Hand-over after the visit on the orchard sprayer

The customer is a specialist maker who sells farm equipment through dealers. He wants a battery-powered multirotor drone that sprays orchards and small steep plots where a tractor can't go. He expects to sell 1,000 a year.

What it must do:
- Carry 10 litres (10 kg) of spray and fly for 9 minutes on one battery.
- On a fresh battery with a full tank, give thrust of at least 1.6 times its weight, for gusts between the rows.
- Spray up to 3.5 L/min over a swath of at least 3 m, flying 2 m above the crop.
- Weigh no more than 20 kg with battery and empty tank, because two people lift it off a pickup.

Where it must fit:
- Ready to fly, with the blades turning, it stays within a square of 1.8 m. Pilots take off from narrow headlands.
- Packed for the road, it stands on its own feet within 1,000 x 1,000 mm and 650 mm high, under a load-bed cover.
- One person makes it ready in the field without tools.

What it must mate with:
- The dealers' stock battery: 44.4 V, 16 Ah, 210 x 150 x 70 mm, 4.4 kg, with an AS150 socket in one end. It is changed between flights.
- The growers' filling spouts, which need a clear opening of at least 70 mm.

Conditions:
- Outdoors and wet, 5 to 40 °C, with spray mist and grit on everything.
- It must survive a level drop of 100 mm with a full tank without a permanent bend. Pilots do land that hard.
- Dealers repair with hand tools, so a damaged arm or leg has to be replaceable on its own.

Layout, materials, processes and suppliers are open.

---

**What the brief turns into**

I budget 16 kg empty with battery. Adding up the pieces, wires and hoses gives nearer 17.7 kg, so I size for that.
- Hover: (17.7 + 10) kg x 9.81 = 272 N, or 68 N a rotor.
- Full thrust: 123 N on one motor, rounded up to 130 N for strength.
- Drop: 27.7 kg x 9.81 x 0.1 m = 27 J, or 6.8 J a leg.

**1. Four large rotors**

In a 1.8 m square, four rotors with 147 mm between tips could be about 825 mm across. Six with the same gap shrink to about 520 mm. They lose some 40% of the disc area and need about 30% more hover power. Even against the smaller rotors I choose below it is 16% more: 9 minutes would take about 630 Wh of the battery's 710 Wh, which leaves too little reserve. Six would survive a motor failure better; I give that up. With one motor dead, two opposite rotors lift at most 246 N of the 272 N, so a full aircraft comes down spinning, with no thrust to spare for steering. It may fly only over ground cleared of people. How wide that ground must be is still missing: it depends on height, speed, slope and wind, and on how soon the controller stops the live motors.

I choose 737 mm propellers on a 1,250 mm motor diagonal. They sweep 884 + 737 = 1,621 mm.

**2. Direct drive**

Hover needs about 2.6 N m at 3,000 rpm. A 100 rpm/V outrunner runs there from 44.4 V without a gearbox. Full thrust takes about 4.7 N m against a 5 N m peak. The continuous rating is 2.5 N m, so a full tank overloads the motor by 4% until about the first litre is gone. Air slots in the pod floor and vents in the bell cool it; if it still runs too hot at 40 °C, a stronger one must replace it. The slots also let in mist and grit, so the bearings must be the sealed 2RS type, which the model doesn't call for yet.

Two 6901 bearings carry a 12 mm shaft. A washer and M5 screw under the lower bearing take the upward pull. The shaft is pressed into the bell with 0.011 to 0.040 mm of interference. The 80 A controller hovers at 20 A, screwed to the finned pod floor.

**3. Arms that fold sideways**

The hinge is 215 mm from the centre and the rotor 410 mm beyond it. Folded down from a height of 434 mm, a 55 mm pod radius would strike the ground. Folded up, the pod would reach about 900 mm. So each arm turns sideways through 107° on an upright pin. The packed aircraft measures about 840 x 840 mm and 572 mm high.

A hand-turned collar locks the hinge: two and a half turns free it, then it slides back along the arm. Two friction washers hold an unlocked arm with about 8 N m (estimate), or 20 N at the pod. The leads pass beside the pin through an 18 mm hole.

Full thrust bends the hinge with 130 N x 0.41 m = 53 N m. About 5 N m by hand draws the collar up to only 0.5 kN (5 N m over some 10 mm of combined friction and lead radius). At a 21 mm lever that resists 10 N m before the end faces start to part. Beyond that the collar carries the tension itself. This is the joint I trust least; its stiffness and wear need a test. Hover alone bends it with 28 N m, so the faces work in flight and may shake the collar loose. Each collar needs a hand-released catch against turning back. It must hold at whatever angle the collar comes tight: notches 15° apart would let the collar back by up to 4 mm x 15/360 = 0.17 mm, which leaves the faces slack.

**4. A sandwich frame**

Two 2 mm plates, 44 mm apart, hold each arm between two pairs of pegged clamp halves. At the outer clamp the moment is 130 N x 0.477 m = 62 N m. The 35 x 1.5 mm stub sees 61 MPa there, across its peg holes and before local concentration. At the holes' edges that rises about threefold, so the stub's fatigue life has to be worked out.

Tubes and plates are aluminium. Carbon would save about 0.8 kg, but the 20 kg limit doesn't require it.

**5. Legs that spring**

The legs are 20 x 1.5 mm tubes splayed by 23°. In 7075 each stores about 8.3 J before yield (M²L/6EI, with M = 189 N m and L = 379 mm), against 6.8 J from the drop and about 0.9 J more as the legs give. The tank ties the legs together part-way up and stiffens them, so no sure margin is left. In 6061 a leg would store about 2.5 J and stay bent. Each skid end takes about 1.2 kN in the same drop. That brings the skids to about 275 MPa, at which 6061 would yield and stay bent. So they are 7075 like the legs, which yields at about 500 MPa.

The frame then stops at about 4 x 1.2 kN / 27.7 kg = 173 m/s². A pod of some 1.3 kg pulls its arm down with 225 N, which is more than full thrust: 92 N m at the hinge and 107 N m at the outer clamp. The stub sees 105 MPa against 276 MPa at yield, again without the peak at the holes; stub and hinge have to be tested.

**6. Tank low, battery on top of it**

The tank hangs from the legs by four M5 bolts. The battery lies in a bay in its top and slides out to the rear after two straps are opened. The filler is 80 mm clear. A level switch reaches down beside the outlet.

**7. Nozzles under the motors**

A spray boom would be one more thing to fold. The pods already stand 884 mm apart across the flight line, so each carries a 110° flat-fan nozzle. The four tips pass 4 L/min at 3 bar; 3.5 L/min needs 3 x (3.5/4)² = 2.3 bar. The 5 L/min diaphragm pump has a 4 bar bypass.

**8. Keeping water out**

Rubber boots seal the arms, sponge the body seam, and gaskets the leg wells and canopy. A membrane vent lets the barometer breathe. Two 5 mm holes for the battery lead's tie drain the belly but also admit mist, so the power board needs a sealing coat, still to be added. The outlet seal and the level switch grommet are FKM, against the chemicals.

**9. Power, cables and hoses**

- The battery plug cuts every drive. Its AWG6 leads run to a power board that carries 81 A in hover and about 210 A for seconds.
- Each arm holds two AWG12 leads and a signal cable, with a seal at both ends.
- An 8 mm hose joins outlet, pump, flow meter and tees. Four 6 mm hoses run under the arms, with slack for folding.

**Making 1,000 a year**

- Die-cast A380: clamp halves (16,000 a year), pods, caps, leg sockets, tank hangers. They need draft and even walls; leg bores are reamed afterwards.
- Injection moulded: shells, tees and blades in PA6-GF30; canopy in ASA; necks in HDPE; caps in PP. Neck and cap threads are cut.
- Rotationally moulded HDPE: the tank, 3 mm thick with rounded edges. Size scatters by about 1%, so M4 screws into it pass 6.5 mm holes in the plates.
- Laser-cut aluminium: centre plates, pump plate, antenna plate, hub bridges.
- Turned or milled: hinges and hubs in 7075, motor bases and bells in 6061, shafts in stainless 303.
- Sawn tube for stubs, legs and skids; bent tube for arms.
- Routed phenolic laminate: avionics deck and battery plate.
- Pressed EPDM: arm boots, cable seals and skid plugs. Die-cut sheet: gaskets, cap seals and pads.
- Bought: motor stators and rotors, controllers, battery, avionics, pump, meter, fittings, nozzles, bearings, fasteners.

**Assembly and service**

1. Fit leg sockets and power board to the lower plate; peg in clamps and stubs; bolt on the upper plate.
2. Fit each hinge and arm tube. Build the pod on the bench, draw its loom through the arm, then press in the slit seals.
3. Fit the lower shell, legs and skids.
4. Build the tank with pump, hoses and battery plate; lift it in from below.
5. Connect the loom and hoses, then fit avionics, upper shell and canopy.
6. Test the motors, then fit balanced propellers and the battery.

For a new arm, open the body from above, lift out the avionics deck, unplug the loom, free the hose and remove the hinge pin. The loom's plugs go on after it is drawn through the arm, so they have to be refitted. A leg comes out downward once its skid, hanger and socket bolt are undone, and on the rear legs a hose tie.

**Check against the brief**

- 10 litres: missed by the smallest tanks, and to be tested. I estimate 10.1 litres to the foot of the filler neck, a thin margin: 1% scatter in size takes off 3% and leaves 9.8. The tank must grow to about 10.4 litres.
- 9 minutes: to be tested. 3.6 kW x 0.15 h = 540 Wh of 710 Wh. A pack at 5 °C gives less, so the test must cover that too.
- Thrust 1.6 times weight: to be tested. 4 x 123 N / 272 N = 1.8 on a fresh pack, less as it drains.
- 3.5 L/min: to be tested with hose losses.
- 3 m swath: to be tested in the rotor wash. Geometry alone gives 0.88 + 2 x 2 m x tan 55° = 6.6 m.
- 20 kg: met on estimate, 17.7 kg.
- 1.8 m square: met, 1,621 mm.
- Packed size: met, about 840 x 840 x 572 mm of 1,000 x 1,000 x 650 mm.
- Ready without tools: met for the steps, with four collars; missed for a sure hold until each collar has its catch. Whether hand tightening holds the joints is to be tested.
- Battery: met; the bay is 172 mm wide at its floor for a 150 mm pack, and open to the rear.
- Filling opening: met, 80 mm against 70 mm.
- 100 mm drop: to be tested. On paper the skids see 275 of 500 MPa, and a leg stores 8.3 J against 6.8 + 0.9 = 7.7 J, with no sure margin once the tank stiffens it. Legs, lower plate, stubs and arm hinges are to be tested.
- Wet, grit, 5 to 40 °C: missed until the motors have sealed bearings and the power board its coat; then to be tested, with motor temperature on a full tank at 40 °C.
- Single arm or leg replaceable: met for a leg, and for an arm from its hinge pin outward, though an arm means opening the body and refitting its plugs. It is missed for a bent stub or hinge fork, which means dismantling the frame. Can the customer accept that for these two pieces?

**Next**

The model that follows lacks the collar lock, the larger tank, the sealed bearings and the power board's coat. All five items hold up its release.

1. Design the collar lock and shake it under load.
2. Work out from the greatest height, speed, slope and wind, and from how soon the controller stops the live motors, how far a failing aircraft can travel, and give pilots that distance to keep clear of people.
3. Work out the stubs' fatigue life and the legs as stiffened by the tank, and give either a thicker wall if no margin is left. Do the drop test.
4. Get the customer's answer on stub and fork.
5. Enlarge the tank, and call for 2RS bearings and a sealing coat on the power board.

design.py (build123d, millimetres) builds the pieces and their assembly, and ends with product, the parts list, where each made piece names the folder of its shop programs. Its other words: bodies: what moves as one, the first standing still; joins: how the copies of a body hold; joints: a tree, each at 0 in the pose drawn; stops: copies that meet at the end of a range; order: each copy with the way it comes from, and how far; show: about six seconds of the product at work; comes_out: pulls right out; in_place: wound, tied or threaded where it sits; carries: the load of its use; yearly: how many are made in a year; spec: the ratings, loads, sizes and flows of such a product; drives: what moves each axis; tools: tool points with their payload; balances: it walks, flies, swims or balances; harnesses: wires and cables with their ends, holds and runs, cut to length; tolerances: datums, sizes and fits that matter, by piece. Part 1 of 4:

FILE: design.py
"""Ten-litre crop-spraying quadcopter. The nose and the filler point to -x, the skids run along x."""

import functools
import math

from build123d import *


def sin(degrees):
    return math.sin(math.radians(degrees))


def cos(degrees):
    return math.cos(math.radians(degrees))


def tan(degrees):
    return math.tan(math.radians(degrees))


# ---- Threads and fasteners
PITCH = {3: 0.5, 4: 0.7, 5: 0.8}
CLEAR = {3: 3.4, 4: 4.5, 5: 5.5}
CAP_HEAD = {3: (5.5, 2.5), 4: (7, 3), 5: (8.5, 4)}  # ISO 4762: head, key
BUTTON_HEAD = {3: (5.7, 2), 4: (7.6, 2.5), 5: (9.5, 3)}  # ISO 7380: head, key
LOCK_NUT = {3: (5.5, 2.4, 4), 4: (7, 3.2, 5)}  # ISO 10511: flats, hexagon, height
CLINCH_HOLE, GROMMET_LIP = 4.2, 2
DRAFT, BLEND = 1.5, 1

# ---- Layout
ARM_Z = 434
MOTOR_R = 625
ARM_ANGLES = (225, 315, 45, 135)  # front left, rear left, rear right, front right
ROTOR_ANGLES = (44, 76, 114, 96)

# ---- Body shells
WALL = 2.2
BODY_R = 176
BELLY_Z, BELLY_R, BILGE = 388, 128, (161, 401)
SEAM_Z, SEAM_R, SHOULDER = 502, 145, (165.5, 470)
FLANGE_R = 118
SEAM_GAP, SEAM_SQUEEZE, SEAM_LAP = 2, 1, 4  # a sponge T-section fills the seam and laps both shells inside
BOOT_D, BOOT_FROM, BOOT_FLARE, BOOT_TO, BOOT_LIP, BOOT_SQUEEZE, BOOT_BORE = 52, 162, 175, 181.5, 2, 0.5, 37.5
WINDOW_W, WINDOW_L, WINDOW_Y, WINDOW_LAND = 30, 46, 9.5, 3  # wells in the belly for the leg sockets
BODY_VENT, BODY_VENT_D, BODY_VENT_HOLE = (-60, 0), 20, 12  # lets the barometer and the shut body breathe
AERIALS, AERIAL_HOLE, AERIAL_L, AERIAL_STUB = [(-100, -40), (-100, 40)], 6.5, 32, 6
GASKET_T, GASKET_SQUEEZE, LEG_GASKET_SQUEEZE = 3, 1, 0.8
FLANGE_Z = SEAM_Z - GASKET_T + GASKET_SQUEEZE
WELL_R, WELL_D = 124, 9  # screw wells of both shells
CANOPY_SCREW_R, CANOPY_WELL, CANOPY_WASHER_T = 128, 7.6, 0.5
DOME = [(SEAM_R, SEAM_Z), (122, 524), (90, 543), (48, 556), (0, 560)]
SPINE_TOP, SPINE_FOOT = 562, 512
SPINE_FRONT, SPINE_REAR, SPINE_HALF, SPINE_NOSE = -10, 100, 41, 22
SPINE_LIP, SPINE_LIP_T, SPINE_ROUND = 7, 2.5, 5
GPS_X, GPS_D, GPS_H, GPS_HOLE = 24, 56, 9, 10
GPS_PLATE_T, SPRUE_X = 1, 8

# ---- Centre frame
PLATE_T, CLAMP_H = 2, 22
LOWER_Z, UPPER_Z = ARM_Z - CLAMP_H - PLATE_T, ARM_Z + CLAMP_H  # undersides of the two plates
PLATE_R, PLATE_HALF, PLATE_WAIST, PLATE_OPENING = 155, 32, 136, 164
CLAMP_RS, CLAMP_Y, CLAMP_W, CLAMP_GAP = (104, 148), 23, 12, 0.3
PEG_D, PEG_HOLE = 5, 5.1  # each clamp half is pegged into the arm stub and into its plate
BOARD_W, BOARD_CORNER, BOARD_T, BOARD_POST = 108, 22, 1.6, 10
BOARD_HOLE_D, BOARD_HOLES = 3.2, [(46, 24), (46, -24), (-46, 24), (-46, -24)]
BOARD_Z = LOWER_Z + BOARD_POST
POWER_SOCKET_R, SIGNAL_SOCKET, SPRAY_SOCKET, CONTROL_SOCKET, MODULE_SOCKET = 40, (13, 45), (0, -8), (0, 24), (0, 45)
MAIN_WAY, MAIN_GROMMET = (36, 0), (30, 14)  # the battery plug passes this hole
LOOM_WAY, LOOM_GROMMET = (82, 22), (22, 5.5)
LEAD_TIE, LEAD_TIE_SPAN = (98, -16), 18
LEAD_HOLE, LEAD_PITCH = 5.5, 14
DECK_W, DECK_CORNER, DECK_T, DECK_POST, DECK_POST_R, DAMPER_H = 196, 50, 2, 20, 92, 10
DECK_Z = UPPER_Z + DECK_POST + DAMPER_H
DECK_SLOT = (46, 50)
PAD_T = 1
MODULES = {  # centre, then length, width and height
    "Flight controller": ((0, 0), (48, 72, 17)),
    "Power module": ((52, 0), (38, 54, 14)),
    "Radio receiver": ((-52, 0), (40, 52, 13)),
    "Bus hub": ((0, -81), (56, 32, 14)),
    "Data link": ((0, 81), (60, 32, 15)),
}
MODULE_Z = DECK_Z + DECK_T + PAD_T
PORT_Z = 7
AERIAL_PORTS = {"Radio receiver": (6, -21), "Data link": (-24, -10)}  # U.FL sockets in their tops
PORTS = {  # JST GH sockets, and one PH for battery voltage: place along x, side in y, pins
    "Flight controller": {"out": (14, 1, 10), "link": (-2, 1, 4), "radio": (-15, 1, 3), "power": (15, -1, 4), "bus": (0, -1, 4), "gps": (-14, -1, 6)},
    "Power module": {"out": (0, -1, 4), "in": (0, 1, 2)},
    "Radio receiver": {"out": (0, 1, 3)},
    "Bus hub": {"out": (0, 1, 4)},
    "Data link": {"out": (-2, -1, 4)},
}

# ---- Arms
TUBE_D, TUBE_WALL = 35, 1.5
BOND = 0.2  # play on the diameter of a seat for drawn tube
STUB_R = 96
HINGE_R, HINGE_D, SOCKET_D = 215, 42, 39.5
PIN_Y, PIN_D, PIN_L, PIN_THREAD, PIN_HEAD, LUG = 11, 6, 20, 7, (10, 2), 7  # a shoulder screw with an M5 end
PIN_UNDERSIZE, PIN_PLAY = 0.03, 0.1
HINGE_WASHER, HINGE_SPRING, SPRING_CONE = (14, 6.2, 1), (14, 6.4, 1.5), 0.3
TONGUE_W, TONGUE_NOSE, CHEEK_T, RELIEF, RELIEF_Y, RELIEF_CORNER = 10, 6, 3, 13.5, -2, 4.5
FORK_GAP, LUG_Y = TONGUE_W + 2 * HINGE_WASHER[2], PIN_Y - LUG
CHEEK_TOP = FORK_GAP / 2 + CHEEK_T
PIN_Z = CHEEK_TOP + HINGE_SPRING[2] + SPRING_CONE
PIN_REAMED, PIN_DRILLED = PIN_Z - PIN_L - 0.5, PIN_Z - PIN_L - 1.1
WAY_Y, WAY_D, WAY_CHAMFER = -6.5, 18, 1  # cable way beside the pin
BULKHEAD = 18
FORK_L = HINGE_R - CLAMP_RS[1] - CLAMP_W / 2 - 1.5
FORK_BOLT_X = -30
STUB_L, STUB_BOLT_X = HINGE_R - BULKHEAD - STUB_R, HINGE_R + FORK_BOLT_X - STUB_R
LOCK_THREAD, COLLAR_PITCH, THREAD_FROM, THREAD_TO = 45, 4, -15, -26  # a shallow trapezoidal thread, which bears grit
THREAD_DEPTH, THREAD_FLANK, THREAD_CLEAR, BACKLASH, FLANK_COAT = 1.4, 15, 0.2, 0.3, 0.03
GROOVE_FLOOR = (COLLAR_PITCH + BACKLASH) / 2 - (THREAD_DEPTH + THREAD_CLEAR) * tan(THREAD_FLANK)
CONE_X, CONE_ANGLE = 15, 30  # the collar draws the joint shut by this cone on the knuckle
COLLAR_D, COLLAR_L, COLLAR_LAP, COLLAR_NUT, COLLAR_RELIEF, COLLAR_PLAY, COLLAR_TRAVEL = 50, 50, 25, 10, 5, 0.2, 44
COLLAR_RING, COLLAR_GROOVE = (39, 2), (44.5, 3, 42.7)  # the O-ring wipes the knuckle, and its drag keeps the collar where it is set
KNUCKLE_BOLT_X = COLLAR_L - COLLAR_LAP + COLLAR_TRAVEL + BUTTON_HEAD[3][0] / 2
KNUCKLE_L = 77
FOLD = round(2 * math.degrees(math.atan2(RELIEF, HINGE_D / 2 - PIN_Y)), 1)
ARM_START = HINGE_R + BULKHEAD
ARM_LEVEL, ARM_BEND_R, ARM_RISE, ARM_TIP = 120, 600, 14, 70
ARM_END = (ARM_LEVEL + ARM_BEND_R * sin(ARM_RISE) + ARM_TIP * cos(ARM_RISE), ARM_BEND_R * (1 - cos(ARM_RISE)) + ARM_TIP * sin(ARM_RISE))
PLUG_T, PLUG_DEPTH, PLUG_HOLE, PLUG_DROP, PLUG_SQUEEZE, PLUG_SLIT = 5, 10, 9, 6.5, 0.75, 0.8

# ---- Motor pods; heights count from the pod's underside
POD_Z, POD_H, POD_R, POD_CORNER, POD_WALL = 441, 54, 55, 11, 2.5
RIB_T, RIB_CLEAR, RIB_NOTCH, BOSS_FLOOR = 4, 2.5, (10, 6), 5.5
AIR_SLOT, AIR_SLOTS = (14, 5), [(x, y) for x in (-12, -4, 4, 12) for y in (-37, 37)]  # the propeller's wash passes through the pod
FIN, FIN_YS = (76, 2, 3.5), (-14, -7, 7, 14)  # under the speed controller
TUBE_END = Pos(ARM_START + ARM_END[0] - MOTOR_R, 0, ARM_Z + ARM_END[1] - POD_Z) * Rot(0, -ARM_RISE, 0)
SADDLE_L, SADDLE_D, SADDLE_GAP = 44, 42, 0.3
NOTCH_HALF = SADDLE_D / 2 + 0.7
EAR_XS, EAR_Y, EAR_W, POD_EAR, CAP_EAR = (-36, -12), 24, 10, 8, 5
KEY_X, KEY_HOLE = -32, 3.1  # a screw in the cap keys the pod to the tube
STEM_PAD, STEM_SCREW_R = 4.5, 14.5

# ---- Motors
BASE_Z, BASE_T, BASE_D, BASE_SCREW_R = 21, 5, 82, 35
SCALLOP_R, SCALLOP_AT = 22, 43
TOWER_D, TOWER_LIP = 32, 1.5
BEARING_D, BEARING_BORE, BEARING_W, BEARING_ZS = 24, 12, 6, (28, 46)  # 6901
BEARING_SEAT = BEARING_D + 0.02  # for retaining compound
STATOR_Z, STATOR_D, STATOR_H, STATOR_SLOTS, WINDING_H = 31, 81, 20, 36, 3.5
YOKE_D, YOKE_BORE, YOKE_Z, YOKE_TOP, MAGNETS, AIR_GAP = 91, 87, 30, 58, 42, 0.5
BELL_SEAT, BELL_UNDER, BELL_TOP, BELL_PAD = BEARING_ZS[1] + BEARING_W, 56, 62, 42
VENT_D, VENT_R, VENTS = 12, 34, 6
PILOT_D, PILOT_H = 14, 3
SHAFT_SEAT = BEARING_BORE + 0.04  # pressed into the reamed bell
RETAINER_T = 1.2
ESC_SIZE, ESC_X, ESC_TAP = (72, 32, 17), 4, 5
ESC_SCREWS = [(ESC_X - 30, 0), (ESC_X + 30, 0)]
PHASE_PITCH = 5

# ---- Propellers
PROP_R, PIVOT_R = 368.5, 28
HUB_T, HUB_W, HUB_BLOCK = 7, 24, (31, 18)
HUB_SCREWS = [(x, y) for x in (-7, 7) for y in (-14.5, 14.5)]
SHANK_W, SHANK_T, SHANK_L = 24, 6, 14
BLADE_WASHER_T, BUSH_D, BUSH_BORE, BRIDGE_T, BRIDGE_W, BRIDGE_HOLE = 0.5, 8, 5.2, 2.5, 22, 5.3
BLADE_PLAY, BLADE_RING, BLADE_GROOVE = 0.2, (14, 1.5), (2.1, 1)  # an O-ring takes up the play and gives the friction
BUSH_L = SHANK_T + 2 * BLADE_WASHER_T + BLADE_PLAY
BUSH_FOOT = -SHANK_T / 2 - BLADE_WASHER_T
BLADE_Z = BELL_TOP + HUB_T - BUSH_FOOT
BLADE_ROWS = [  # from the pivot: leading edge, trailing edge, thickness, pitch angle, rise
    (30, 14, -15, 5.5, 8, 0),
    (52, 21, -26, 5, 17.5, 0.5),
    (80, 26, -36, 4.8, 18.5, 1),
    (120, 26, -37, 4.5, 15.5, 1.5),
    (170, 23, -32, 4, 12.5, 2),
    (225, 18, -26, 3.3, 10, 2.5),
    (275, 13, -21, 2.6, 8.5, 3),
    (315, 7, -17, 2.1, 7.5, 3.5),
    (PROP_R - PIVOT_R, -2, -14, 1.5, 7, 4),
]
BLADE_EDGE, BLADE_NOSE, CAMBER = 0.9, 0.35, 0.05
BLOCK_CORNER = (PIVOT_R - HUB_BLOCK[0] / 2, HUB_BLOCK[1] / 2)
BLADE_SWING = round(90 + math.degrees(math.acos(SHANK_W / 2 / math.hypot(*BLOCK_CORNER)) - math.atan2(BLOCK_CORNER[1], BLOCK_CORNER[0])), 1)

# ---- Nozzles
STEM_D, STEM_L, STEM_FLANGE, STEM_FLANGE_T, STEM_BORE = 21, 12, 36, 3, 12
NOZZLE_KEY_Z = 4  # a cross screw through the spigot keeps the inlet along the arm
BARB_Z, BARB_L = -8, 50
VALVE_Z, VALVE_DIP = -33, 12
NOZZLE_L, NOZZLE_CAP_L, NOZZLE_THREAD, NOZZLE_GRIP = 62, 19, 16, 9
TIP_D, TIP_FLANGE, TIP_L = 11, (15, 2), 16

# ---- Undercarriage
LEG_D, LEG_WALL, LEG_X, LEG_SPLAY = 20, 1.5, 67, 23
SKID_Y, SKID_L = 275, 520
SLEEVE_D, SLEEVE_BORE, SLEEVE_L, SKID_PLUG_T = 31, 18.5, 160, 5
SKID_Z = SLEEVE_D / 2
LEG_SPAN = (LOWER_Z - SKID_Z) / cos(LEG_SPLAY)
LEG_TOP_Y = SKID_Y - LEG_SPAN * sin(LEG_SPLAY)
LEG_FROM, LEG_TO = 11, LEG_SPAN - 12  # along the leg from the skid's axis
LEG_SOCKET_D, LEG_SOCKET_L, LEG_SOCKET_T, LEG_BOLT = 26, 50, 6, 41
LEG_FLANGE = [(-25, 15, 6), (18, 31, 6), (33, 7, 12)]  # half its outline: outward, along the skid, corner
LEG_SLIT_L = 26  # lets the cross bolt draw the socket shut on the leg
LEG_GASKET_Z = LOWER_Z - LEG_SOCKET_T - GASKET_T + LEG_GASKET_SQUEEZE
TEE_L, TEE_H, TEE_D, TEE_GAP, TEE_EAR = 54, 42, 25.4, 0.3, 5.5
TEE_SCREWS, SKID_BOLTS, SKID_BOSS = [(-16.5, 32), (16.5, 32)], [(-19, 0), (19, 0)], 15
FOOT_BOLT = (0, 20)  # through tee and leg
TEE_BOLTS = [*SKID_BOLTS, FOOT_BOLT]
HANGER_H, HANGER_FOOT, HANGER_SLIT, HANGER_EAR, HANGER_SCREWS = 44, 6, 1.2, 4.3, (13, 34)
HANGER_SCREW_Y = 16.8
HANGER_KEY = 24  # a screw keys the hanger to a hole in the leg

# ---- Tank
TANK_WALL, TANK_EDGE = 3, 8
TANK_FLOOR, TANK_CHINE, TANK_WAIST, TANK_DECK, TANK_TOP = 144, 186, 220, 276, 303
TANK_RINGS = [  # height, front, rear, half width, front corner, rear corner
    (TANK_FLOOR, -108, 108, 62, 22, 18),
    (TANK_CHINE, -142, 145, 126, 42, 26),
    (TANK_WAIST, -154, 148, 164, 50, 46),
    (TANK_TOP, -148, 142, 136, 46, 42),
]
SPOUT_ROOT, SPOUT_CHEEK, SPOUT_NOSE, SPOUT_KEEL = (-154, 80), (-243, 55), (-269, 24), (-125, 34, 172)
SPOUT_RISE, SPOUT_LEAN = 18, 5
BAY_FRONT, BAY_HALF = -84, 86
CHANNEL_Y, CHANNEL_HALF, TAB_T, TAB_Y, TAB_HOLE = 135, 12, 18, 146, 11.5
TAB_SLEEVE, TAB_WASHER = (8, 5.2), (18, 5.3, 1.2)  # the sleeve takes the bolt's preload off the plastic
FLOAT_HOLE, FLOAT_WASHER = 6.5, (12, 4.3, 1.6)  # like the tabs' holes, these allow for 1% of scatter in the moulding
FILLER_X, FILLER_Z, FILLER_TILT, FILLER_BORE, FILLER_THREAD, FILLER_PITCH, FILLER_H = -212, 290, 8, 80, 88, 3, 26
FILLER_CAP_D, FILLER_CAP_H, VENT_Z = 97, 18, 5.5
OUTLET_X, OUTLET_BORE, OUTLET_THREAD, OUTLET_PITCH, OUTLET_H = -45, 24, 30, 2, 18
OUTLET_CAP_D, OUTLET_CAP_H, OUTLET_HOLE = 39, 15, 28
PORT_THREAD, PORT_PITCH, PORT_L, THREAD_DRAFT, RUN_OUT, NECK_FLANGE = 10, 1.5, 7, 0.6, 1.5, 4
CAP_T, SEAL_T, SEAL_SQUEEZE, LINER_SQUEEZE = 3, 2, 0.4, 0.6
SEAL_GROOVE_Z, SEAL_BEAD, SEAL_CATCH = -0.2, 0.8, 0.75  # each seal is sprung in behind a bead of its cap
CAP_THREAD_Z = SEAL_GROOVE_Z - SEAL_T - SEAL_BEAD
FILLER_HOLE, FILLER_SPIGOT = 84, TANK_WALL  # the spigot ends flush with the wall, so that the air leaves as the tank fills
SENSOR_D, SENSOR_NECK, SENSOR_NECK_D, SENSOR_GROMMET = 16, 8, 38, (22, 15)
PROBE_D, PROBE_TIP = 6, (OUTLET_X + 30, 0, TANK_FLOOR + TANK_WALL + 8)  # the level switch feels beside the outlet, with 0.25 L left
BATTERY_SIZE, BATTERY_X = (210, 150, 70), 24
TRAY_T, TRAY_FEET, TRAY_TAB = 2, 2, 168
TRAY_Z = TANK_DECK + TRAY_FEET
TRAY_SCREWS = [(x, y) for x in (-58, 106) for y in (-56, 56)]
BATTERY_PAD_T, BATTERY_PAD_Y = 6, 38
BATTERY_Z = TRAY_Z + TRAY_T + BATTERY_PAD_T
STRAP_XS, STRAP_W, STRAP_T = (BATTERY_X - 50, BATTERY_X + 50), 25, 1.5

# ---- Pump and plumbing
PUMP_PLATE_T = 4
PUMP_PLATE_Z = TANK_FLOOR - PUMP_PLATE_T
PUMP_SCREWS = [(x, y) for x in (48, 84) for y in (-32, 32)]
PUMP_PLATE_SCREWS = [(-62, -32), (-62, 32)]
PUMP_X, PUMP_DROP, PUMP_D, PUMP_HEAD, PUMP_L, PUMP_PORT, PUMP_FOOT = 12, 25, 46, (42, 56), 116, 44, 3
PUMP_Z = PUMP_PLATE_Z - PUMP_DROP
FITTING_D, FITTING_L = 15, 21
TEE_X, SIDE_TEE_Y = -84, 66
FITTING_Z = PUMP_PLATE_Z - FITTING_D / 2 - 1
METER_AT, METER_L = (-56, 102), 58
MAIN_HOSE, ARM_HOSE = 8, 6

# ---- Electrics
VOLTS, HOVER_AMPS, PUMP_AMPS, MODULE_AMPS = 44.4, 20, 1.2, 0.2
CONTROL_NETS = ("M4", "M1", "VSENSE", "LEVEL", "+5V", "FLOW", "GND", "PUMP", "M2", "M3")
SPRAY_NETS = ("GND", "LEVEL", "VSPRAY", "FLOW", "GND", "PUMP", "GND", "VPUMP")


# ---- Sketches and features that several pieces use
def outline(points, plane=Plane.XY):
    """A polygon; a third number rounds that corner."""
    with BuildSketch(plane) as sketch:
        turn = sum(a[0] * b[1] - a[1] * b[0] for a, b in zip(points, [*points[1:], points[0]]))
        Polygon(*[p[:2] for p in (points if turn > 0 else points[::-1])], align=None)
        for corner in (p for p in points if len(p) > 2):
            fillet(sketch.vertices().sort_by_distance((*corner[:2], 0))[0], corner[2])
    return sketch.sketch


def half_section(*points):
    """(radius, height) points of a round piece."""
    return outline(points, Plane.XZ)


def circle_of(radius, count=4, start=0):
    return [(radius * cos(start + 360 * k / count), radius * sin(start + 360 * k / count)) for k in range(count)]


def turned_by(point, angle):
    return point[0] * cos(angle) - point[1] * sin(angle), point[0] * sin(angle) + point[1] * cos(angle)


def both_sides(points):
    """Closes a half outline by its mirror image in y."""
    return [*points, *[(p[0], -p[1], *p[2:]) for p in points[::-1]]]


def octagon(front, rear, half, front_corner, rear_corner):
    return both_sides([(rear, half - rear_corner), (rear - rear_corner, half), (front + front_corner, half), (front, half - front_corner)])


def rod(d, start, end, mode=Mode.ADD, d_end=None):
    """A cylinder or cone from point to point."""
    start, end = Vector(start), Vector(end)
    plane, length = Plane(start, z_dir=end - start), (end - start).length
    add(Solid.make_cone(d / 2, d_end / 2, length, plane) if d_end else Solid.make_cylinder(d / 2, length, plane), mode=mode)


def bore(d, start, end):
    rod(d, start, end, Mode.SUBTRACT)


def posts(places, d, z0, z1, draft=0, mode=Mode.ADD):
    """Upright bosses, d across at z0, that widen toward z1 by the draft."""
    for x, y in places:
        rod(d, (x, y, z0), (x, y, z1), mode, draft and d + 2 * abs(z1 - z0) * tan(draft))


def holes(places, d, z0, z1, draft=0):
    posts(places, d, z0, z1, draft, Mode.SUBTRACT)


def point(place, x=0, y=0, z=0):
    return tuple((place * Pos(x, y, z)).position)


def way(place, x=0, y=0, z=0):
    return tuple(Vector(point(place, x, y, z)) - place.position)


def ring(outside, inside, height):
    with BuildPart() as part:
        with BuildSketch():
            Circle(outside / 2)
            Circle(inside / 2, mode=Mode.SUBTRACT)
        extrude(amount=height)
    return part.part


def rounded_block(planes, radius, inset):
    """What lies under all the planes, with round edges, drawn in by the inset."""
    with BuildPart() as part:
        Box(1400, 1400, 1400)
        for plane in planes:
            split(bisect_by=plane.offset(-radius), keep=Keep.BOTTOM)
        offset(amount=radius - inset, kind=Kind.ARC)
    return part.part


def creases(shape, inside=False):
    """The edges at which two faces meet at an angle, or only the inside corners among them."""
    normals = {}
    for face in shape.faces():
        for edge in face.edges():
            normals.setdefault(edge, []).append(face.normal_at(edge @ 0.5))
    turns = {edge: both[0] - both[-1] for edge, both in normals.items() if both[0].get_angle(both[-1]) > (25 if inside else 3)}
    return [edge for edge, turn in turns.items() if not inside or shape.solid().is_inside(edge @ 0.5 + turn.normalized() * 0.05)]


def facets(*rows):
    """Planes from (point, outward normal), with their mirror images in y."""
    return [Plane((p[0], side * p[1], p[2]), z_dir=(n[0], side * n[1], n[2])) for p, n in rows for side in ((1, -1) if abs(n[1]) > 1e-6 else (1,))]


CENTRE = [(0, 0)]
ON_FLOOR = (Align.CENTER, Align.CENTER, Align.MIN)
CLAMP_BOLTS = [turned_by((r, y), a) for a in ARM_ANGLES for r in CLAMP_RS for y in (-CLAMP_Y, CLAMP_Y)]
SOCKET_BOLTS = [p for p in CLAMP_BOLTS if abs(p[1]) > abs(p[0])]  # these clamp bolts end in a leg socket
NUT_BOLTS = [p for p in CLAMP_BOLTS if p not in SOCKET_BOLTS]
SOCKET_SCREWS = [(math.copysign(2 * LEG_X, x) - x, y) for x, y in SOCKET_BOLTS]
SOCKET_HOLES = [(x - LEG_X, y - LEG_TOP_Y) for x, y in SOCKET_BOLTS + SOCKET_SCREWS if x > 0 and y > 0]
WELLS = circle_of(WELL_R)
BELLY_WELLS = circle_of(WELL_R - 8)
CANOPY_SCREWS = circle_of(CANOPY_SCREW_R, start=45)
DECK_POSTS = circle_of(DECK_POST_R, start=45)
BASE_SCREWS = circle_of(BASE_SCREW_R, start=45)
STEM_SCREWS = circle_of(STEM_SCREW_R, start=45)
EAR_SCREWS = [(x, y) for x in EAR_XS for y in (-EAR_Y, EAR_Y)]
PIVOTS = [(PIVOT_R, 0), (-PIVOT_R, 0)]
TANK_BOLTS = [(-LEG_X, -TAB_Y), (LEG_X, -TAB_Y), (LEG_X, TAB_Y), (-LEG_X, TAB_Y)]
WINDOWS = [(x, math.copysign(LEG_TOP_Y + WINDOW_Y, y)) for x, y in TANK_BOLTS]
CLAMP_PEGS = [turned_by((r, 0), a) for a in ARM_ANGLES for r in CLAMP_RS]
LEVEL = Rot(-LEG_SPLAY, 0, 0)  # the horizontal, seen from a piece whose z runs up a leg


# ---- Body
def shell_form(rim, bulge, edge, inset, face_z):
    """A shell's outline from the arm plane to its flat face, drawn in by the inset."""
    arc = Edge.make_three_point_arc((*rim, 0), (*bulge, 0), (*edge, 0))
    centre, radius = arc.arc_center, arc.radius - inset
    on_arc = [(centre.X + math.sqrt(radius**2 - (z - centre.Y) ** 2), z) for z in (rim[1], bulge[1], face_z)]
    with BuildSketch(Plane.XZ) as sketch:
        with BuildLine():
            ThreePointArc(*on_arc)
            Polyline(on_arc[2], (0, face_z), (0, rim[1]), on_arc[0])
        make_face()
    return sketch.sketch


def belly_form(inset):
    return shell_form((BODY_R, ARM_Z), BILGE, (BELLY_R, BELLY_Z), inset, BELLY_Z + inset)


def shoulder_form(inset):
    return shell_form((BODY_R, ARM_Z + SEAM_GAP), SHOULDER, (SEAM_R, SEAM_Z), inset, FLANGE_Z - inset)


def arm_notches():
    for angle in ARM_ANGLES:
        bore(BOOT_D - 2 * BOOT_SQUEEZE, (*turned_by((BOOT_FROM, 0), angle), ARM_Z), (*turned_by((BOOT_TO, 0), angle), ARM_Z))


def leg_wells(grow, top):
    """The room in the belly's four wells, through which the leg sockets pass, grown all round."""
    with BuildPart() as part:
        for place in WINDOWS:
            for z in (BELLY_Z - 1, top):
                wider = 2 * (grow + (LEG_GASKET_Z - z) * tan(DRAFT))
                with BuildSketch(Plane.XY.offset(z)):
                    with Locations(place):
                        SlotOverall(WINDOW_L + wider, WINDOW_W + wider, rotation=90)
            loft()
    return part.part


def make_lower_shell():
    with BuildPart() as part:
        revolve(belly_form(0), Axis.Z)
        with BuildPart(mode=Mode.SUBTRACT):
            revolve(belly_form(WALL), Axis.Z)
            add(leg_wells(WALL, LEG_GASKET_Z), mode=Mode.SUBTRACT)
        arm_notches()
        posts(BELLY_WELLS, WELL_D + 4, LOWER_Z, BELLY_Z + 1, DRAFT)
        holes(BELLY_WELLS, WELL_D, LOWER_Z - WALL, BELLY_Z - 1, DRAFT)
        holes(BELLY_WELLS, CLEAR[3] + 0.6, LOWER_Z - WALL, LOWER_Z)
        holes([MAIN_WAY], MAIN_GROMMET[0], BELLY_Z, BELLY_Z + WALL)
        holes([LOOM_WAY], LOOM_GROMMET[0], BELLY_Z, BELLY_Z + WALL)
        holes([BODY_VENT], BODY_VENT_HOLE, BELLY_Z, BELLY_Z + WALL)
        holes(AERIALS, AERIAL_HOLE, BELLY_Z, BELLY_Z + WALL)
        holes([(LEAD_TIE[0], LEAD_TIE[1] + side * LEAD_TIE_SPAN / 2) for side in (-1, 1)], 5, BELLY_Z, BELLY_Z + WALL)  # these also drain the belly
        add(leg_wells(0, LOWER_Z), mode=Mode.SUBTRACT)
        fillet([edge for edge in creases(part.part, inside=True) if min(math.dist(tuple(edge @ 0.5)[:2], well) for well in BELLY_WELLS) < WELL_D], BLEND)
    return part.part


def make_leg_gasket():
    """Lies between a well's rim and the leg socket's flange"""
    with BuildPart() as part:
        with BuildSketch():
            SlotOverall(WINDOW_L + 2 * WINDOW_LAND, WINDOW_W + 2 * WINDOW_LAND, rotation=90)
            SlotOverall(WINDOW_L - 1, WINDOW_W - 1, rotation=90, mode=Mode.SUBTRACT)
        extrude(amount=GASKET_T)
    return part.part


def make_seam_seal():
    """One length, bent to the rim from boot to boot"""
    inner, low, high, flange = BODY_R - WALL, ARM_Z, ARM_Z + SEAM_GAP + SEAM_SQUEEZE, 1.5
    half = 45 - math.degrees(math.asin((BOOT_D / 2 - BOOT_SQUEEZE) / BODY_R))
    section = half_section((BODY_R - 0.3, low), (BODY_R - 0.3, high), (inner - 0.2, high), (inner - 0.7, low + SEAM_GAP + SEAM_LAP), (inner - 0.7 - flange, low + SEAM_GAP + SEAM_LAP), (inner - 0.2 - flange, low - SEAM_LAP), (inner - 0.2, low - SEAM_LAP), (inner, low))
    with BuildPart() as part:
        revolve(Rot(0, 0, -half) * section, Axis.Z, 2 * half)
    return part.part


def make_arm_boot():
    """Blends the arm into the body; one lip is stretched by 5% onto the hinge fork, the other seals in the shells. z runs outward."""
    inner, outer, flare, length = BOOT_BORE / 2, BOOT_D / 2, BOOT_FLARE - BOOT_FROM, BOOT_TO - BOOT_FROM
    with BuildPart() as part:
        with BuildSketch(Plane.XZ):
            with BuildLine():
                Polyline((inner + BOOT_LIP, length), (inner, length), (inner, 0), (outer, 0), (outer, flare))
                RadiusArc((outer, flare), (inner + BOOT_LIP, length), 10)
            make_face()
        revolve(axis=Axis.Z)
        revolve(half_section((SOCKET_D / 2 + BOOT_LIP - 0.2, 0), (outer - BOOT_LIP + 0.2, 0), (outer - BOOT_LIP, flare - 1, 1), (SOCKET_D / 2 + BOOT_LIP, flare - 1, 1)), Axis.Z, mode=Mode.SUBTRACT)
    return part.part


def make_body_vent():
    with BuildPart() as part:
        Cylinder(BODY_VENT_D / 2, 0.4, align=ON_FLOOR)
    return part.part


def make_aerial():
    """Hangs under the belly, clear of the metal plates; its rubber foot snaps into the wall"""
    r = AERIAL_HOLE / 2
    with BuildPart() as part:
        revolve(half_section((0, -AERIAL_L), (3, -AERIAL_L, 2), (4, -3), (6, -2), (6, 0), (r, 0), (r, WALL), (r + 0.7, WALL), (r - 0.7, AERIAL_STUB), (0, AERIAL_STUB)), Axis.Z)
    return part.part


def make_upper_shell():
    foot = UPPER_Z + PLATE_T
    with BuildPart() as part:
        revolve(shoulder_form(0), Axis.Z)
        revolve(shoulder_form(WALL), Axis.Z, mode=Mode.SUBTRACT)
        holes(CENTRE, 2 * FLANGE_R - 6, FLANGE_Z - WALL, FLANGE_Z)
        arm_notches()
        posts(WELLS, WELL_D + 4, foot, FLANGE_Z - 1, DRAFT)
        holes(WELLS, WELL_D, foot + WALL, FLANGE_Z + 1, DRAFT)
        holes(WELLS, CLEAR[3] + 0.6, foot, foot + WALL)
        posts(CANOPY_SCREWS, 8, FLANGE_Z - 9, FLANGE_Z - 1, DRAFT)
        fillet(creases(part.part, inside=True), BLEND)
        holes(CANOPY_SCREWS, 4, FLANGE_Z - 7, FLANGE_Z)  # M3 heat-set inserts
    return part.part


@functools.cache
def dome_form(inset):
    """The dome with its spine, drawn in by the inset."""
    crown = Edge.make_spline([Vector(r, z) for r, z in DOME], [Vector(-cos(50), sin(50)), Vector(-1, 0)])
    line = [crown @ (k / 8) + (crown % (k / 8)).rotate(Axis.Z, 90) * inset for k in range(1, 8)]
    rim, apex = (SEAM_R - inset / sin(50), SEAM_Z), (0, DOME[-1][1] - inset)
    with BuildPart() as part:
        with BuildSketch(Plane.XZ):
            with BuildLine():
                Spline(rim, *line, apex, tangents=[crown % 0, crown % 1])
                Polyline(apex, (0, SEAM_Z), rim)
            make_face()
        revolve(axis=Axis.Z)
        spine = facets(((0, 0, SPINE_TOP), (0, 0, 1)), ((0, 0, SPINE_FOOT), (0, 0, -1)), ((SPINE_REAR, 0, SPINE_TOP), (1, 0, tan(3))), ((SPINE_REAR, SPINE_HALF, SPINE_TOP), (0, 1, tan(16))), ((SPINE_FRONT, 0, SPINE_TOP), (-tan(16), 0, 1)), ((SPINE_FRONT, SPINE_NOSE, SPINE_TOP), (-0.12, 0.3, 1)), ((-70, 0, 0), (-1, 0, 0)))
        add(rounded_block(spine, SPINE_ROUND, inset))
    return part.part


def make_canopy():
    with BuildPart() as part:
        add(dome_form(0))
        lip = both_sides([(SPINE_REAR + SPINE_LIP, SPINE_HALF - SPINE_ROUND - 1, 5), (SPINE_REAR - 2 * SPINE_ROUND, SPINE_HALF - SPINE_ROUND - 1)])
        extrude(outline(lip, Plane.XY.offset(SPINE_TOP - SPINE_LIP_T)), SPINE_LIP_T, taper=10)  # overhangs the spine's rear face
        with BuildPart(mode=Mode.SUBTRACT):
            add(dome_form(WALL))
            holes(CANOPY_SCREWS, CANOPY_WELL + 4, FLANGE_Z, SPINE_TOP, DRAFT)
        posts(CANOPY_SCREWS, CANOPY_WELL + 4, FLANGE_Z, SEAM_Z, DRAFT)
        holes(CANOPY_SCREWS, CANOPY_WELL, FLANGE_Z + WALL, SPINE_TOP, DRAFT)
        holes(CANOPY_SCREWS, CLEAR[3] + 0.6, FLANGE_Z, FLANGE_Z + WALL)
        holes([(GPS_X, 0)], GPS_HOLE, SPINE_TOP - 2 * WALL, SPINE_TOP)
    return part.part


def make_canopy_gasket():
    return ring(2 * SEAM_R, 2 * SEAM_R - 14, GASKET_T)


def make_antenna_plate():
    with BuildPart() as part:
        extrude(outline(both_sides([(SPINE_REAR - 8, SPINE_HALF - 9, 5), (GPS_X - GPS_D / 2 - 2, GPS_D / 2 + 1, 26)])), GPS_PLATE_T)
        holes([(GPS_X, 0), (SPRUE_X, 0)], GPS_HOLE, 0, GPS_PLATE_T)
    return part.part


def make_gps_antenna():
    with BuildPart() as part:
        Cylinder(GPS_D / 2, GPS_H, align=ON_FLOOR)
        fillet(part.edges().sort_by(Axis.Z)[-1], 4)
    return part.part


# ---- Centre frame
def plate_outline():
    lobe = [(*turned_by((PLATE_WAIST, 30), -45), 20), (PLATE_R, -PLATE_HALF, 6), (PLATE_R, PLATE_HALF, 6), (*turned_by((PLATE_WAIST, -30), 45), 20)]
    return outline([(*turned_by(p, angle), p[2]) for angle in sorted(ARM_ANGLES) for p in lobe])


def make_lower_plate():
    with BuildPart() as part:
        extrude(plate_outline(), PLATE_T)
        holes(CLAMP_BOLTS + SOCKET_SCREWS, CLEAR[4], 0, PLATE_T)
        holes(BELLY_WELLS + BOARD_HOLES, CLINCH_HOLE, 0, PLATE_T)
        holes(CLAMP_PEGS, PEG_HOLE, 0, PLATE_T)
        holes([MAIN_WAY], MAIN_GROMMET[0] + 2, 0, PLATE_T)
        holes([LOOM_WAY], LOOM_GROMMET[0], 0, PLATE_T)
        holes([(-14, 0), (-80, 0)], 44, 0, PLATE_T)
    return part.part


def make_upper_plate():
    with BuildPart() as part:
        extrude(plate_outline(), PLATE_T)
        holes(CENTRE, PLATE_OPENING, 0, PLATE_T)
        holes(CLAMP_BOLTS, CLEAR[4], 0, PLATE_T)
        holes(WELLS + DECK_POSTS, CLINCH_HOLE, 0, PLATE_T)
        holes(CLAMP_PEGS, PEG_HOLE, 0, PLATE_T)
    return part.part


def make_root_clamp():
    """Half of a clamp; the arm runs along x. The pegs set the arm's roll and carry its bending into the plates as shear."""
    lean = CLAMP_H * tan(DRAFT)
    with BuildPart() as part:
        rod(TUBE_D + 5, (-CLAMP_W, 0, 0), (CLAMP_W, 0, 0))
        extrude(outline([(-CLAMP_W / 2, CLAMP_GAP), (CLAMP_W / 2, CLAMP_GAP), (CLAMP_W / 2 - lean, CLAMP_H), (lean - CLAMP_W / 2, CLAMP_H)], Plane.XZ.offset(-TUBE_D)), 2 * TUBE_D, mode=Mode.INTERSECT)
        extrude(outline([(-1.2 - lean, CLAMP_GAP), (1.2 + lean, CLAMP_GAP), (1.2, CLAMP_H), (-1.2, CLAMP_H)], Plane.XZ), CLAMP_Y, both=True)
        posts([(0, -CLAMP_Y), (0, CLAMP_Y)], 8.4, CLAMP_H, CLAMP_GAP, DRAFT)
        holes([(0, -CLAMP_Y), (0, CLAMP_Y)], CLEAR[4], CLAMP_H, 0, DRAFT)
        posts(CENTRE, PEG_D + 2, CLAMP_H, TUBE_D / 2, DRAFT)
        bore(TUBE_D, (-CLAMP_W, 0, 0), (CLAMP_W, 0, 0))
        fillet(creases(part.part, inside=True), BLEND)
        for root, tip in ((CLAMP_H, CLAMP_H + PLATE_T), (TUBE_D / 2 + 0.1, TUBE_D / 2 - TUBE_WALL - 0.1)):
            r, lead = PEG_D / 2 - abs(tip - root) * tan(DRAFT), math.copysign(0.3, tip - root)
            revolve(half_section((0, root), (PEG_D / 2, root), (r, tip - lead), (r - 0.3, tip), (0, tip)), Axis.Z)
    return part.part


def make_power_board():
    with BuildPart() as part:
        extrude(outline(octagon(-BOARD_W / 2, BOARD_W / 2, BOARD_W / 2, BOARD_CORNER, BOARD_CORNER)), BOARD_T)
        holes(BOARD_HOLES, BOARD_HOLE_D, 0, BOARD_T)
        holes([(MAIN_WAY[0], side * LEAD_PITCH / 2) for side in (-1, 1)], LEAD_HOLE, 0, BOARD_T)
    return part.part


def make_avionics_deck():
    with BuildPart() as part:
        extrude(outline([(*p, 8) for p in octagon(-DECK_W / 2, DECK_W / 2, DECK_W / 2, DECK_CORNER, DECK_CORNER)]), DECK_T)
        holes(DECK_POSTS, CLEAR[3], 0, DECK_T)
        with BuildSketch():
            with Locations([(sx * DECK_SLOT[0], sy * DECK_SLOT[1]) for sx in (-1, 1) for sy in (-1, 1)]):
                RectangleRounded(28, 20, 8)
        extrude(amount=DECK_T, mode=Mode.SUBTRACT)
    return part.part


def make_deck_damper():
    with BuildPart() as part:
        revolve(half_section((0, -5), (1.5, -5), (1.5, 0), (5, 0), (5, 2), (4, DAMPER_H / 2), (5, DAMPER_H - 2), (5, DAMPER_H), (1.5, DAMPER_H), (1.5, DAMPER_H - 5), (0, DAMPER_H - 5)), Axis.Z)
    return part.part


def make_module_pad():
    with BuildPart() as part:
        with BuildSketch():
            RectangleRounded(34, 28, 3)
        extrude(amount=PAD_T)
    return part.part


def make_module(name):
    length, width, height = MODULES[name][1]
    with BuildPart() as part:
        with BuildSketch():
            RectangleRounded(length, width, 2)
        extrude(amount=height)
        chamfer(part.edges().group_by(Axis.Z)[-1], 1)
        for x, side, pins in PORTS[name].values():
            with Locations((x, side * width / 2, PORT_Z)):
                Box(*((6.2, 10, 4.9) if pins == 2 else (1.25 * pins + 1.6, 7, 4.6)), mode=Mode.SUBTRACT)
    return part.part


def make_grommet(hole, cable_d, panel, barb=3):
    r = hole / 2
    with BuildPart() as part:
        revolve(half_section((cable_d / 2, -GROMMET_LIP), (r + barb, -GROMMET_LIP, 1), (r + barb, 0), (r, 0), (r, panel), (r + 3, panel), (r + 3, panel + GROMMET_LIP, 1), (cable_d / 2, panel + GROMMET_LIP)), Axis.Z)
    return part.part


# ---- Arms; x runs outward
def make_arm_stub():
    with BuildPart() as part:
        rod(TUBE_D, (0, 0, 0), (STUB_L, 0, 0))
        bore(TUBE_D - 2 * TUBE_WALL, (0, 0, 0), (STUB_L, 0, 0))
        holes([(STUB_BOLT_X, 0)], KEY_HOLE, -TUBE_D, TUBE_D)
        holes([(r - STUB_R, 0) for r in CLAMP_RS], PEG_HOLE, -TUBE_D, TUBE_D)
    return part.part


def make_arm_tube():
    bolt = KNUCKLE_BOLT_X - BULKHEAD
    with BuildPart() as part:
        with BuildLine(Plane.XZ):
            Line((0, 0), (ARM_LEVEL, 0))
            bend = CenterArc((ARM_LEVEL, ARM_BEND_R), ARM_BEND_R, -90, ARM_RISE)
            Line(bend @ 1, ARM_END)
        with BuildSketch(Plane.YZ):
            Circle(TUBE_D / 2)
            Circle(TUBE_D / 2 - TUBE_WALL, mode=Mode.SUBTRACT)
        sweep()
        bore(KEY_HOLE, (bolt, 0, -TUBE_D), (bolt, 0, TUBE_D))
        tip = Pos(ARM_END[0], 0, ARM_END[1]) * Rot(0, -ARM_RISE, 0)
        bore(KEY_HOLE, point(tip, KEY_X), point(tip, KEY_X, 0, TUBE_D))
    return part.part


def cone_at(d):
    """Where along the arm the knuckle's cone has this diameter."""
    return CONE_X + (HINGE_D - d) / 2 / tan(CONE_ANGLE)


# (along the arm from the pin, radius)
THREAD_LEAD = (LOCK_THREAD - HINGE_D) / 2
FORK_OUTSIDE = [(LUG, HINGE_D / 2 - 0.5), (LUG - 0.5, HINGE_D / 2), (THREAD_FROM, HINGE_D / 2), (THREAD_FROM - THREAD_LEAD, LOCK_THREAD / 2), (THREAD_TO + THREAD_LEAD, LOCK_THREAD / 2), (THREAD_TO, HINGE_D / 2), (THREAD_TO, SOCKET_D / 2), (0.5 - FORK_L, SOCKET_D / 2), (-FORK_L, SOCKET_D / 2 - 0.5)]
KNUCKLE_OUTSIDE = [(-LUG, HINGE_D / 2), (CONE_X, HINGE_D / 2), (cone_at(SOCKET_D), SOCKET_D / 2), (KNUCKLE_L - 1.5, SOCKET_D / 2), (KNUCKLE_L, SOCKET_D / 2 - 0.6)]
TUBE_SEAT_R = (TUBE_D + BOND) / 2
COLLAR_CREST_R = LOCK_THREAD / 2 - THREAD_DEPTH + THREAD_CLEAR
FORK_THREAD_X = THREAD_TO - 3.5
COLLAR_THREAD_X = FORK_THREAD_X + COLLAR_LAP + (COLLAR_PITCH + BACKLASH) / 2 - FLANK_COAT  # locked, the flanks bear


def thread_groove(crest_r, side, start):
    """Cuts four right-hand turns about x, from start on: inward (side -1) or outward (1) from the crests."""
    floor, mouth = crest_r + side * THREAD_DEPTH, crest_r - side * 0.1
    narrow, wide = GROOVE_FLOOR / 2, GROOVE_FLOOR / 2 + abs(floor - mouth) * tan(THREAD_FLANK)
    with BuildLine(mode=Mode.PRIVATE) as path:
        Helix(COLLAR_PITCH, COLLAR_PITCH, crest_r)
    turn = sweep(half_section((floor, -narrow), (floor, narrow), (mouth, wide), (mouth, -wide)), path.line, is_frenet=True, mode=Mode.PRIVATE)
    for k in range(4):
        add(ALONG_X * Pos(0, 0, start + k * COLLAR_PITCH) * turn, mode=Mode.SUBTRACT)


def way_chamfers(side):
    """Both mouths of the cable way; side 1 is the knuckle's."""
    for mouth, inward in ((0, side), (side * BULKHEAD, -side)):
        rod(WAY_D + 2 * WAY_CHAMFER, (mouth, WAY_Y, 0), (mouth + inward * WAY_CHAMFER, WAY_Y, 0), Mode.SUBTRACT, WAY_D)


def make_hinge_fork():
    """The upper cheek is cut free as a leaf, which the pin draws onto the tongue. Fork, stop faces and cable way lie under the collar"""
    slit = LUG_Y - RELIEF_Y
    with BuildPart() as part:
        revolve(outline([(LUG, 0), *FORK_OUTSIDE, (-FORK_L, TUBE_SEAT_R + 0.5), (0.5 - FORK_L, TUBE_SEAT_R), (-BULKHEAD, TUBE_SEAT_R), (-BULKHEAD, 0)]), Axis.X)
        thread_groove(LOCK_THREAD / 2, -1, FORK_THREAD_X)
        extrude(outline([(0, -HINGE_D), (LUG, -HINGE_D), (LUG, LUG_Y), (0, LUG_Y)]), HINGE_D, both=True, mode=Mode.SUBTRACT)
        extrude(outline([(-RELIEF, WAY_Y), (LUG, WAY_Y), (LUG, HINGE_D), (-RELIEF, HINGE_D)]), FORK_GAP / 2, both=True, mode=Mode.SUBTRACT)
        extrude(outline(both_sides([(LUG, FORK_GAP / 2 + 0.5), (LUG - 0.5, FORK_GAP / 2)]), Plane.XZ), HINGE_D, both=True, mode=Mode.SUBTRACT)
        extrude(outline([(LUG, RELIEF_Y), (-RELIEF, RELIEF_Y, slit / 2), (-RELIEF, HINGE_D), (LUG, HINGE_D)], Plane.XY.offset(CHEEK_TOP)), HINGE_D, mode=Mode.SUBTRACT)
        with BuildSketch():
            with Locations((0, RELIEF_Y + slit / 2)):
                SlotOverall(2 * RELIEF, slit)
        extrude(amount=CHEEK_TOP, mode=Mode.SUBTRACT)
        bore(WAY_D, (-BULKHEAD, WAY_Y, 0), (LUG, WAY_Y, 0))
        way_chamfers(-1)
        holes([(0, PIN_Y)], PIN_D, PIN_REAMED, HINGE_D)
        holes([(0, PIN_Y)], PIN_D - 0.2, PIN_DRILLED, 0)
        holes([(0, PIN_Y)], 5, -HINGE_D, 0)
        holes([(FORK_BOLT_X, 0)], 3, -HINGE_D, HINGE_D)
    return part.part


def cheek_relief(side):
    """Room beside the tongue for one cheek of the fork, as (y, z)."""
    out = HINGE_D / 2 + 9
    return [(RELIEF_Y, side * TONGUE_W / 2, RELIEF_CORNER), (out, side * TONGUE_W / 2), (out, side * (out + 2)), (RELIEF_Y, side * (out + 2))]


def make_hinge_knuckle():
    """The loom bends round the tongue's round nose. Tongue, stop faces and cable way lie under the collar"""
    with BuildPart() as part:
        revolve(outline([(-LUG, 0), *KNUCKLE_OUTSIDE, (KNUCKLE_L, TUBE_SEAT_R + 0.5), (KNUCKLE_L - 0.5, TUBE_SEAT_R), (BULKHEAD, TUBE_SEAT_R), (BULKHEAD, 0)]), Axis.X)
        extrude(outline([(0, -HINGE_D), (KNUCKLE_L, -HINGE_D), (KNUCKLE_L, HINGE_D), (-LUG, HINGE_D), (-LUG, LUG_Y, TONGUE_NOSE), (0, LUG_Y)]), HINGE_D, both=True, mode=Mode.INTERSECT)
        for side in (-1, 1):
            extrude(outline(cheek_relief(side), Plane.YZ.offset(-LUG)), LUG + RELIEF, mode=Mode.SUBTRACT)
        bore(WAY_D, (-LUG, WAY_Y, 0), (BULKHEAD, WAY_Y, 0))
        way_chamfers(1)
        holes([(0, PIN_Y)], PIN_D + PIN_PLAY, -HINGE_D, HINGE_D)
        holes([(KNUCKLE_BOLT_X, 0)], 3, -HINGE_D, HINGE_D)
    return part.part


def make_hinge_pin():
    """Shoulder screw; the face under its head is at z = 0."""
    (head, height), r, tip = PIN_HEAD, (PIN_D - PIN_UNDERSIZE) / 2, -PIN_L - PIN_THREAD
    with BuildPart() as part:
        revolve(half_section((0, tip), (1.9, tip), (2.5, tip + 0.6), (2.5, -PIN_L), (r - 0.3, -PIN_L), (r, 0.3 - PIN_L), (r, 0), (head / 2, 0), (head / 2, height - 0.4), (head / 2 - 0.4, height), (0, height)), Axis.Z)
        with BuildSketch(Plane.XY.offset(height)):
            RegularPolygon(1.5, 6, major_radius=False)
        extrude(amount=-height, mode=Mode.SUBTRACT)
    return part.part


def make_hinge_spring():
    """Conical spring washer, as drawn down from its free height of 2."""
    outside, inside, thick = HINGE_SPRING
    with BuildPart() as part:
        revolve(half_section((outside / 2, 0), (outside / 2, thick), (inside / 2 + 0.8, thick + SPRING_CONE), (inside / 2, thick + SPRING_CONE), (inside / 2, SPRING_CONE), (outside / 2 - 0.8, 0)), Axis.Z)
    return part.part


# (from the collar's mouth, radius), beyond its thread
COLLAR_INSIDE = [*[(COLLAR_LAP + cone_at(d + COLLAR_PLAY), (d + COLLAR_PLAY) / 2) for d in (HINGE_D, SOCKET_D)], (COLLAR_L, (SOCKET_D + COLLAR_PLAY) / 2)]


def make_lock_collar():
    """Knurled union nut, with its mouth at x = 0."""
    r, root, shoulder, (groove, width, groove_d) = COLLAR_D / 2, COLLAR_CREST_R + THREAD_DEPTH + 0.1, COLLAR_NUT + COLLAR_RELIEF, COLLAR_GROOVE
    sleeve = COLLAR_INSIDE[0][1]
    with BuildPart() as part:
        revolve(outline([(0, COLLAR_CREST_R + 1), (0, r - 0.5), (0.5, r), (COLLAR_L - 2, r), (COLLAR_L, r - 2), *COLLAR_INSIDE[::-1], (shoulder + 0.3, sleeve), (shoulder, COLLAR_CREST_R), (shoulder, root), (COLLAR_NUT, root), (COLLAR_NUT, COLLAR_CREST_R), (1, COLLAR_CREST_R)]), Axis.X)
        thread_groove(COLLAR_CREST_R, 1, COLLAR_THREAD_X)
        bore(groove_d, (groove, 0, 0), (groove + width, 0, 0))
    return part.part


def make_cable_seal():
    """Slit, so that it goes onto the loom once that is drawn through the arm; the tube presses the slit shut"""
    with BuildPart() as part:
        Cylinder(TUBE_D / 2 - TUBE_WALL + PLUG_SQUEEZE, PLUG_T, align=ON_FLOOR)
        chamfer(part.edges().filter_by(GeomType.CIRCLE), 1)
        holes([(PLUG_DROP, 0)], PLUG_HOLE, 0, PLUG_T)
        with Locations((PLUG_DROP, 0)):
            Box(TUBE_D, PLUG_SLIT, PLUG_T, align=(Align.MIN, Align.CENTER, Align.MIN), mode=Mode.SUBTRACT)
    return part.part


# ---- Motor pods; the arm comes from -x
def cup_form(inset, top=POD_H):
    foot = POD_R - POD_H * tan(2) - inset
    return half_section((0, inset), (foot + inset * tan(2), inset, POD_CORNER - inset), (foot + top * tan(2), top), (0, top))

def saddle(side, ear):
    """Half of the split socket for the arm, with its two screw rails; side 1 is the upper half."""
    face = Plane(TUBE_END * Pos(0, 0, side * SADDLE_GAP))
    with BuildPart() as part:
        rod(SADDLE_D, point(TUBE_END, -SADDLE_L - 8), point(TUBE_END, 24))
        split(bisect_by=face, keep=Keep.TOP if side > 0 else Keep.BOTTOM)
        split(bisect_by=Plane(point(TUBE_END, -SADDLE_L), z_dir=(cos(3), 0, -side * sin(3))))
        sections = []
        for depth in (0, ear):
            with BuildSketch(face.offset(side * depth), mode=Mode.PRIVATE) as rail:
                with Locations((sum(EAR_XS) / 2 + side * (depth - ear / 2) * tan(ARM_RISE), 0)):
                    RectangleRounded(EAR_XS[1] - EAR_XS[0] + EAR_W - depth / 10, 2 * EAR_Y + EAR_W - depth / 10, EAR_W / 2 - depth / 20)
            sections.append(rail.sketch)
        loft(sections)
    return part.part


def pod_notch():
    """The gap in the cup's wall above the arm, which the cap fills."""
    with BuildPart() as part:
        half = NOTCH_HALF
        extrude(outline([(-half, 20), (half, 20), (half + 2, POD_H + 12), (-half - 2, POD_H + 12)], Plane.YZ.offset(-POD_R - 5)), 20)
        split(bisect_by=Plane(TUBE_END * Pos(0, 0, -SADDLE_GAP)))
    return part.part


def pod_ribs():
    """Two webs that tie the motor's bosses to the arm socket and rise round the rotor"""
    y, lean, r = BASE_SCREWS[0][1], POD_H * tan(2), YOKE_D / 2 + RIB_CLEAR
    with BuildPart() as part:
        for side in (-1, 1):
            foot, top = RIB_T / 2 + lean / 2, RIB_T / 2 - lean / 2
            extrude(outline([(side * y - foot, 0), (side * y + foot, 0), (side * y + top, POD_H), (side * y - top, POD_H)], Plane.YZ), POD_R, both=True)
        revolve(cup_form(POD_WALL / 2, POD_H - 4), Axis.Z, mode=Mode.INTERSECT)
        revolve(half_section((0, BASE_Z - 0.5), (BASE_D / 2 + 1, BASE_Z - 0.5), (r, YOKE_Z - RIB_CLEAR), (r + lean, POD_H), (0, POD_H)), Axis.Z, mode=Mode.SUBTRACT)
        half, floor = RIB_NOTCH  # for the phase leads and the cooling air
        extrude(outline([(-half - 3, BASE_Z), (-half, floor, 2), (half, floor, 2), (half + 3, BASE_Z)], Plane.XZ), POD_R, both=True, mode=Mode.SUBTRACT)
    return part.part


DRAINS = [(-38, 0)]


def make_motor_pod(cast=False):
    with BuildPart() as part:
        revolve(cup_form(0), Axis.Z)
        add(saddle(-1, POD_EAR))
        revolve(cup_form(POD_WALL, POD_H + 1), Axis.Z, mode=Mode.SUBTRACT)
        add(pod_notch(), mode=Mode.SUBTRACT)
        bore(TUBE_D, point(TUBE_END, -SADDLE_L - 10), point(TUBE_END, 18))
        posts(CENTRE, STEM_FLANGE + 1, -STEM_PAD, 0, 10)
        posts(BASE_SCREWS, 12, BASE_Z, 1, 3)
        fillet([edge for edge in creases(part.part, inside=True) if edge.center().Z < BASE_Z / 2], BLEND)
        add(pod_ribs())
        with BuildSketch():
            with Locations([(0, y) for y in FIN_YS]):
                SlotOverall(FIN[0], FIN[1] + 0.6)
        extrude(amount=-FIN[2], taper=5)
        with BuildSketch():
            with Locations(AIR_SLOTS):
                SlotOverall(*AIR_SLOT, rotation=90)
        extrude(amount=2 * POD_WALL, mode=Mode.SUBTRACT)
        holes(ESC_SCREWS, CLEAR[3] + 0.2, POD_WALL, 0)
        holes(BASE_SCREWS, 8, BASE_Z - BOSS_FLOOR, 0, 3)
        holes(BASE_SCREWS, CLEAR[4], BASE_Z, BASE_Z - BOSS_FLOOR, 3)
        holes(DRAINS, 5, POD_WALL, 0)
        if not cast:
            holes(STEM_SCREWS, 3, -STEM_PAD, POD_WALL)
            for x, y in EAR_SCREWS:
                bore(3, point(TUBE_END, x, y), point(TUBE_END, x, y, -POD_EAR - 1))
    return part.part


def make_pod_cap(cast=False):
    half = SADDLE_D / 2 + 0.5
    with BuildPart() as part:
        revolve(half_section((POD_R - POD_WALL - 1, 20), (POD_R + 0.7, 20), (POD_R, POD_H), (POD_R - POD_WALL, POD_H)), Axis.Z)
        extrude(outline([(-half, 20), (half, 20), (half - 0.7, POD_H + 1), (0.7 - half, POD_H + 1)], Plane.YZ), -2 * POD_R, mode=Mode.INTERSECT)
        split(bisect_by=Plane(TUBE_END * Pos(0, 0, SADDLE_GAP)))
        with BuildPart():
            add(saddle(1, CAP_EAR))
            holes(CENTRE, 2 * POD_R - POD_WALL - 2, 20, POD_H + 10, 2)
        bore(TUBE_D, point(TUBE_END, -SADDLE_L - 10), point(TUBE_END))
        bore(TUBE_D - 2 * TUBE_WALL, point(TUBE_END), point(TUBE_END, 24))
        fillet([edge for edge in creases(part.part, inside=True) if abs(Plane(TUBE_END).to_local_coords(edge @ 0.5).X) > 0.01], 0.6)
        if not cast:
            for x, y in EAR_SCREWS:
                bore(CLEAR[3], point(TUBE_END, x, y), point(TUBE_END, x, y, CAP_EAR + 1))
            bore(3, point(TUBE_END, KEY_X), point(TUBE_END, KEY_X, 0, SADDLE_D))
    return part.part


# ---- Motors
TOWER_TOP = BELL_SEAT + TOWER_LIP
BASE_OUTSIDE = [(TOWER_D / 2 - 0.52, TOWER_TOP), (TOWER_D / 2 - 0.02, TOWER_TOP - 0.5), (TOWER_D / 2 - 0.02, STATOR_Z), (TOWER_D / 2 + 2, STATOR_Z), (TOWER_D / 2 + 2, BASE_Z + BASE_T), (BASE_D / 2, BASE_Z + BASE_T)]
BASE_INSIDE = [(BEARING_D / 2 + 0.5, BASE_Z), (BEARING_SEAT / 2, BASE_Z + 0.5), (BEARING_SEAT / 2, BELL_SEAT), (BEARING_D / 2 - 1.5, BELL_SEAT), (BEARING_D / 2 - 1.5, TOWER_TOP)]
BELL_ABOVE = [(BELL_PAD / 2, BELL_TOP), (BELL_PAD / 2 + 4, YOKE_TOP + 1.5), (YOKE_D / 2 - 0.5, YOKE_TOP + 1.5), (YOKE_D / 2, YOKE_TOP + 1)]
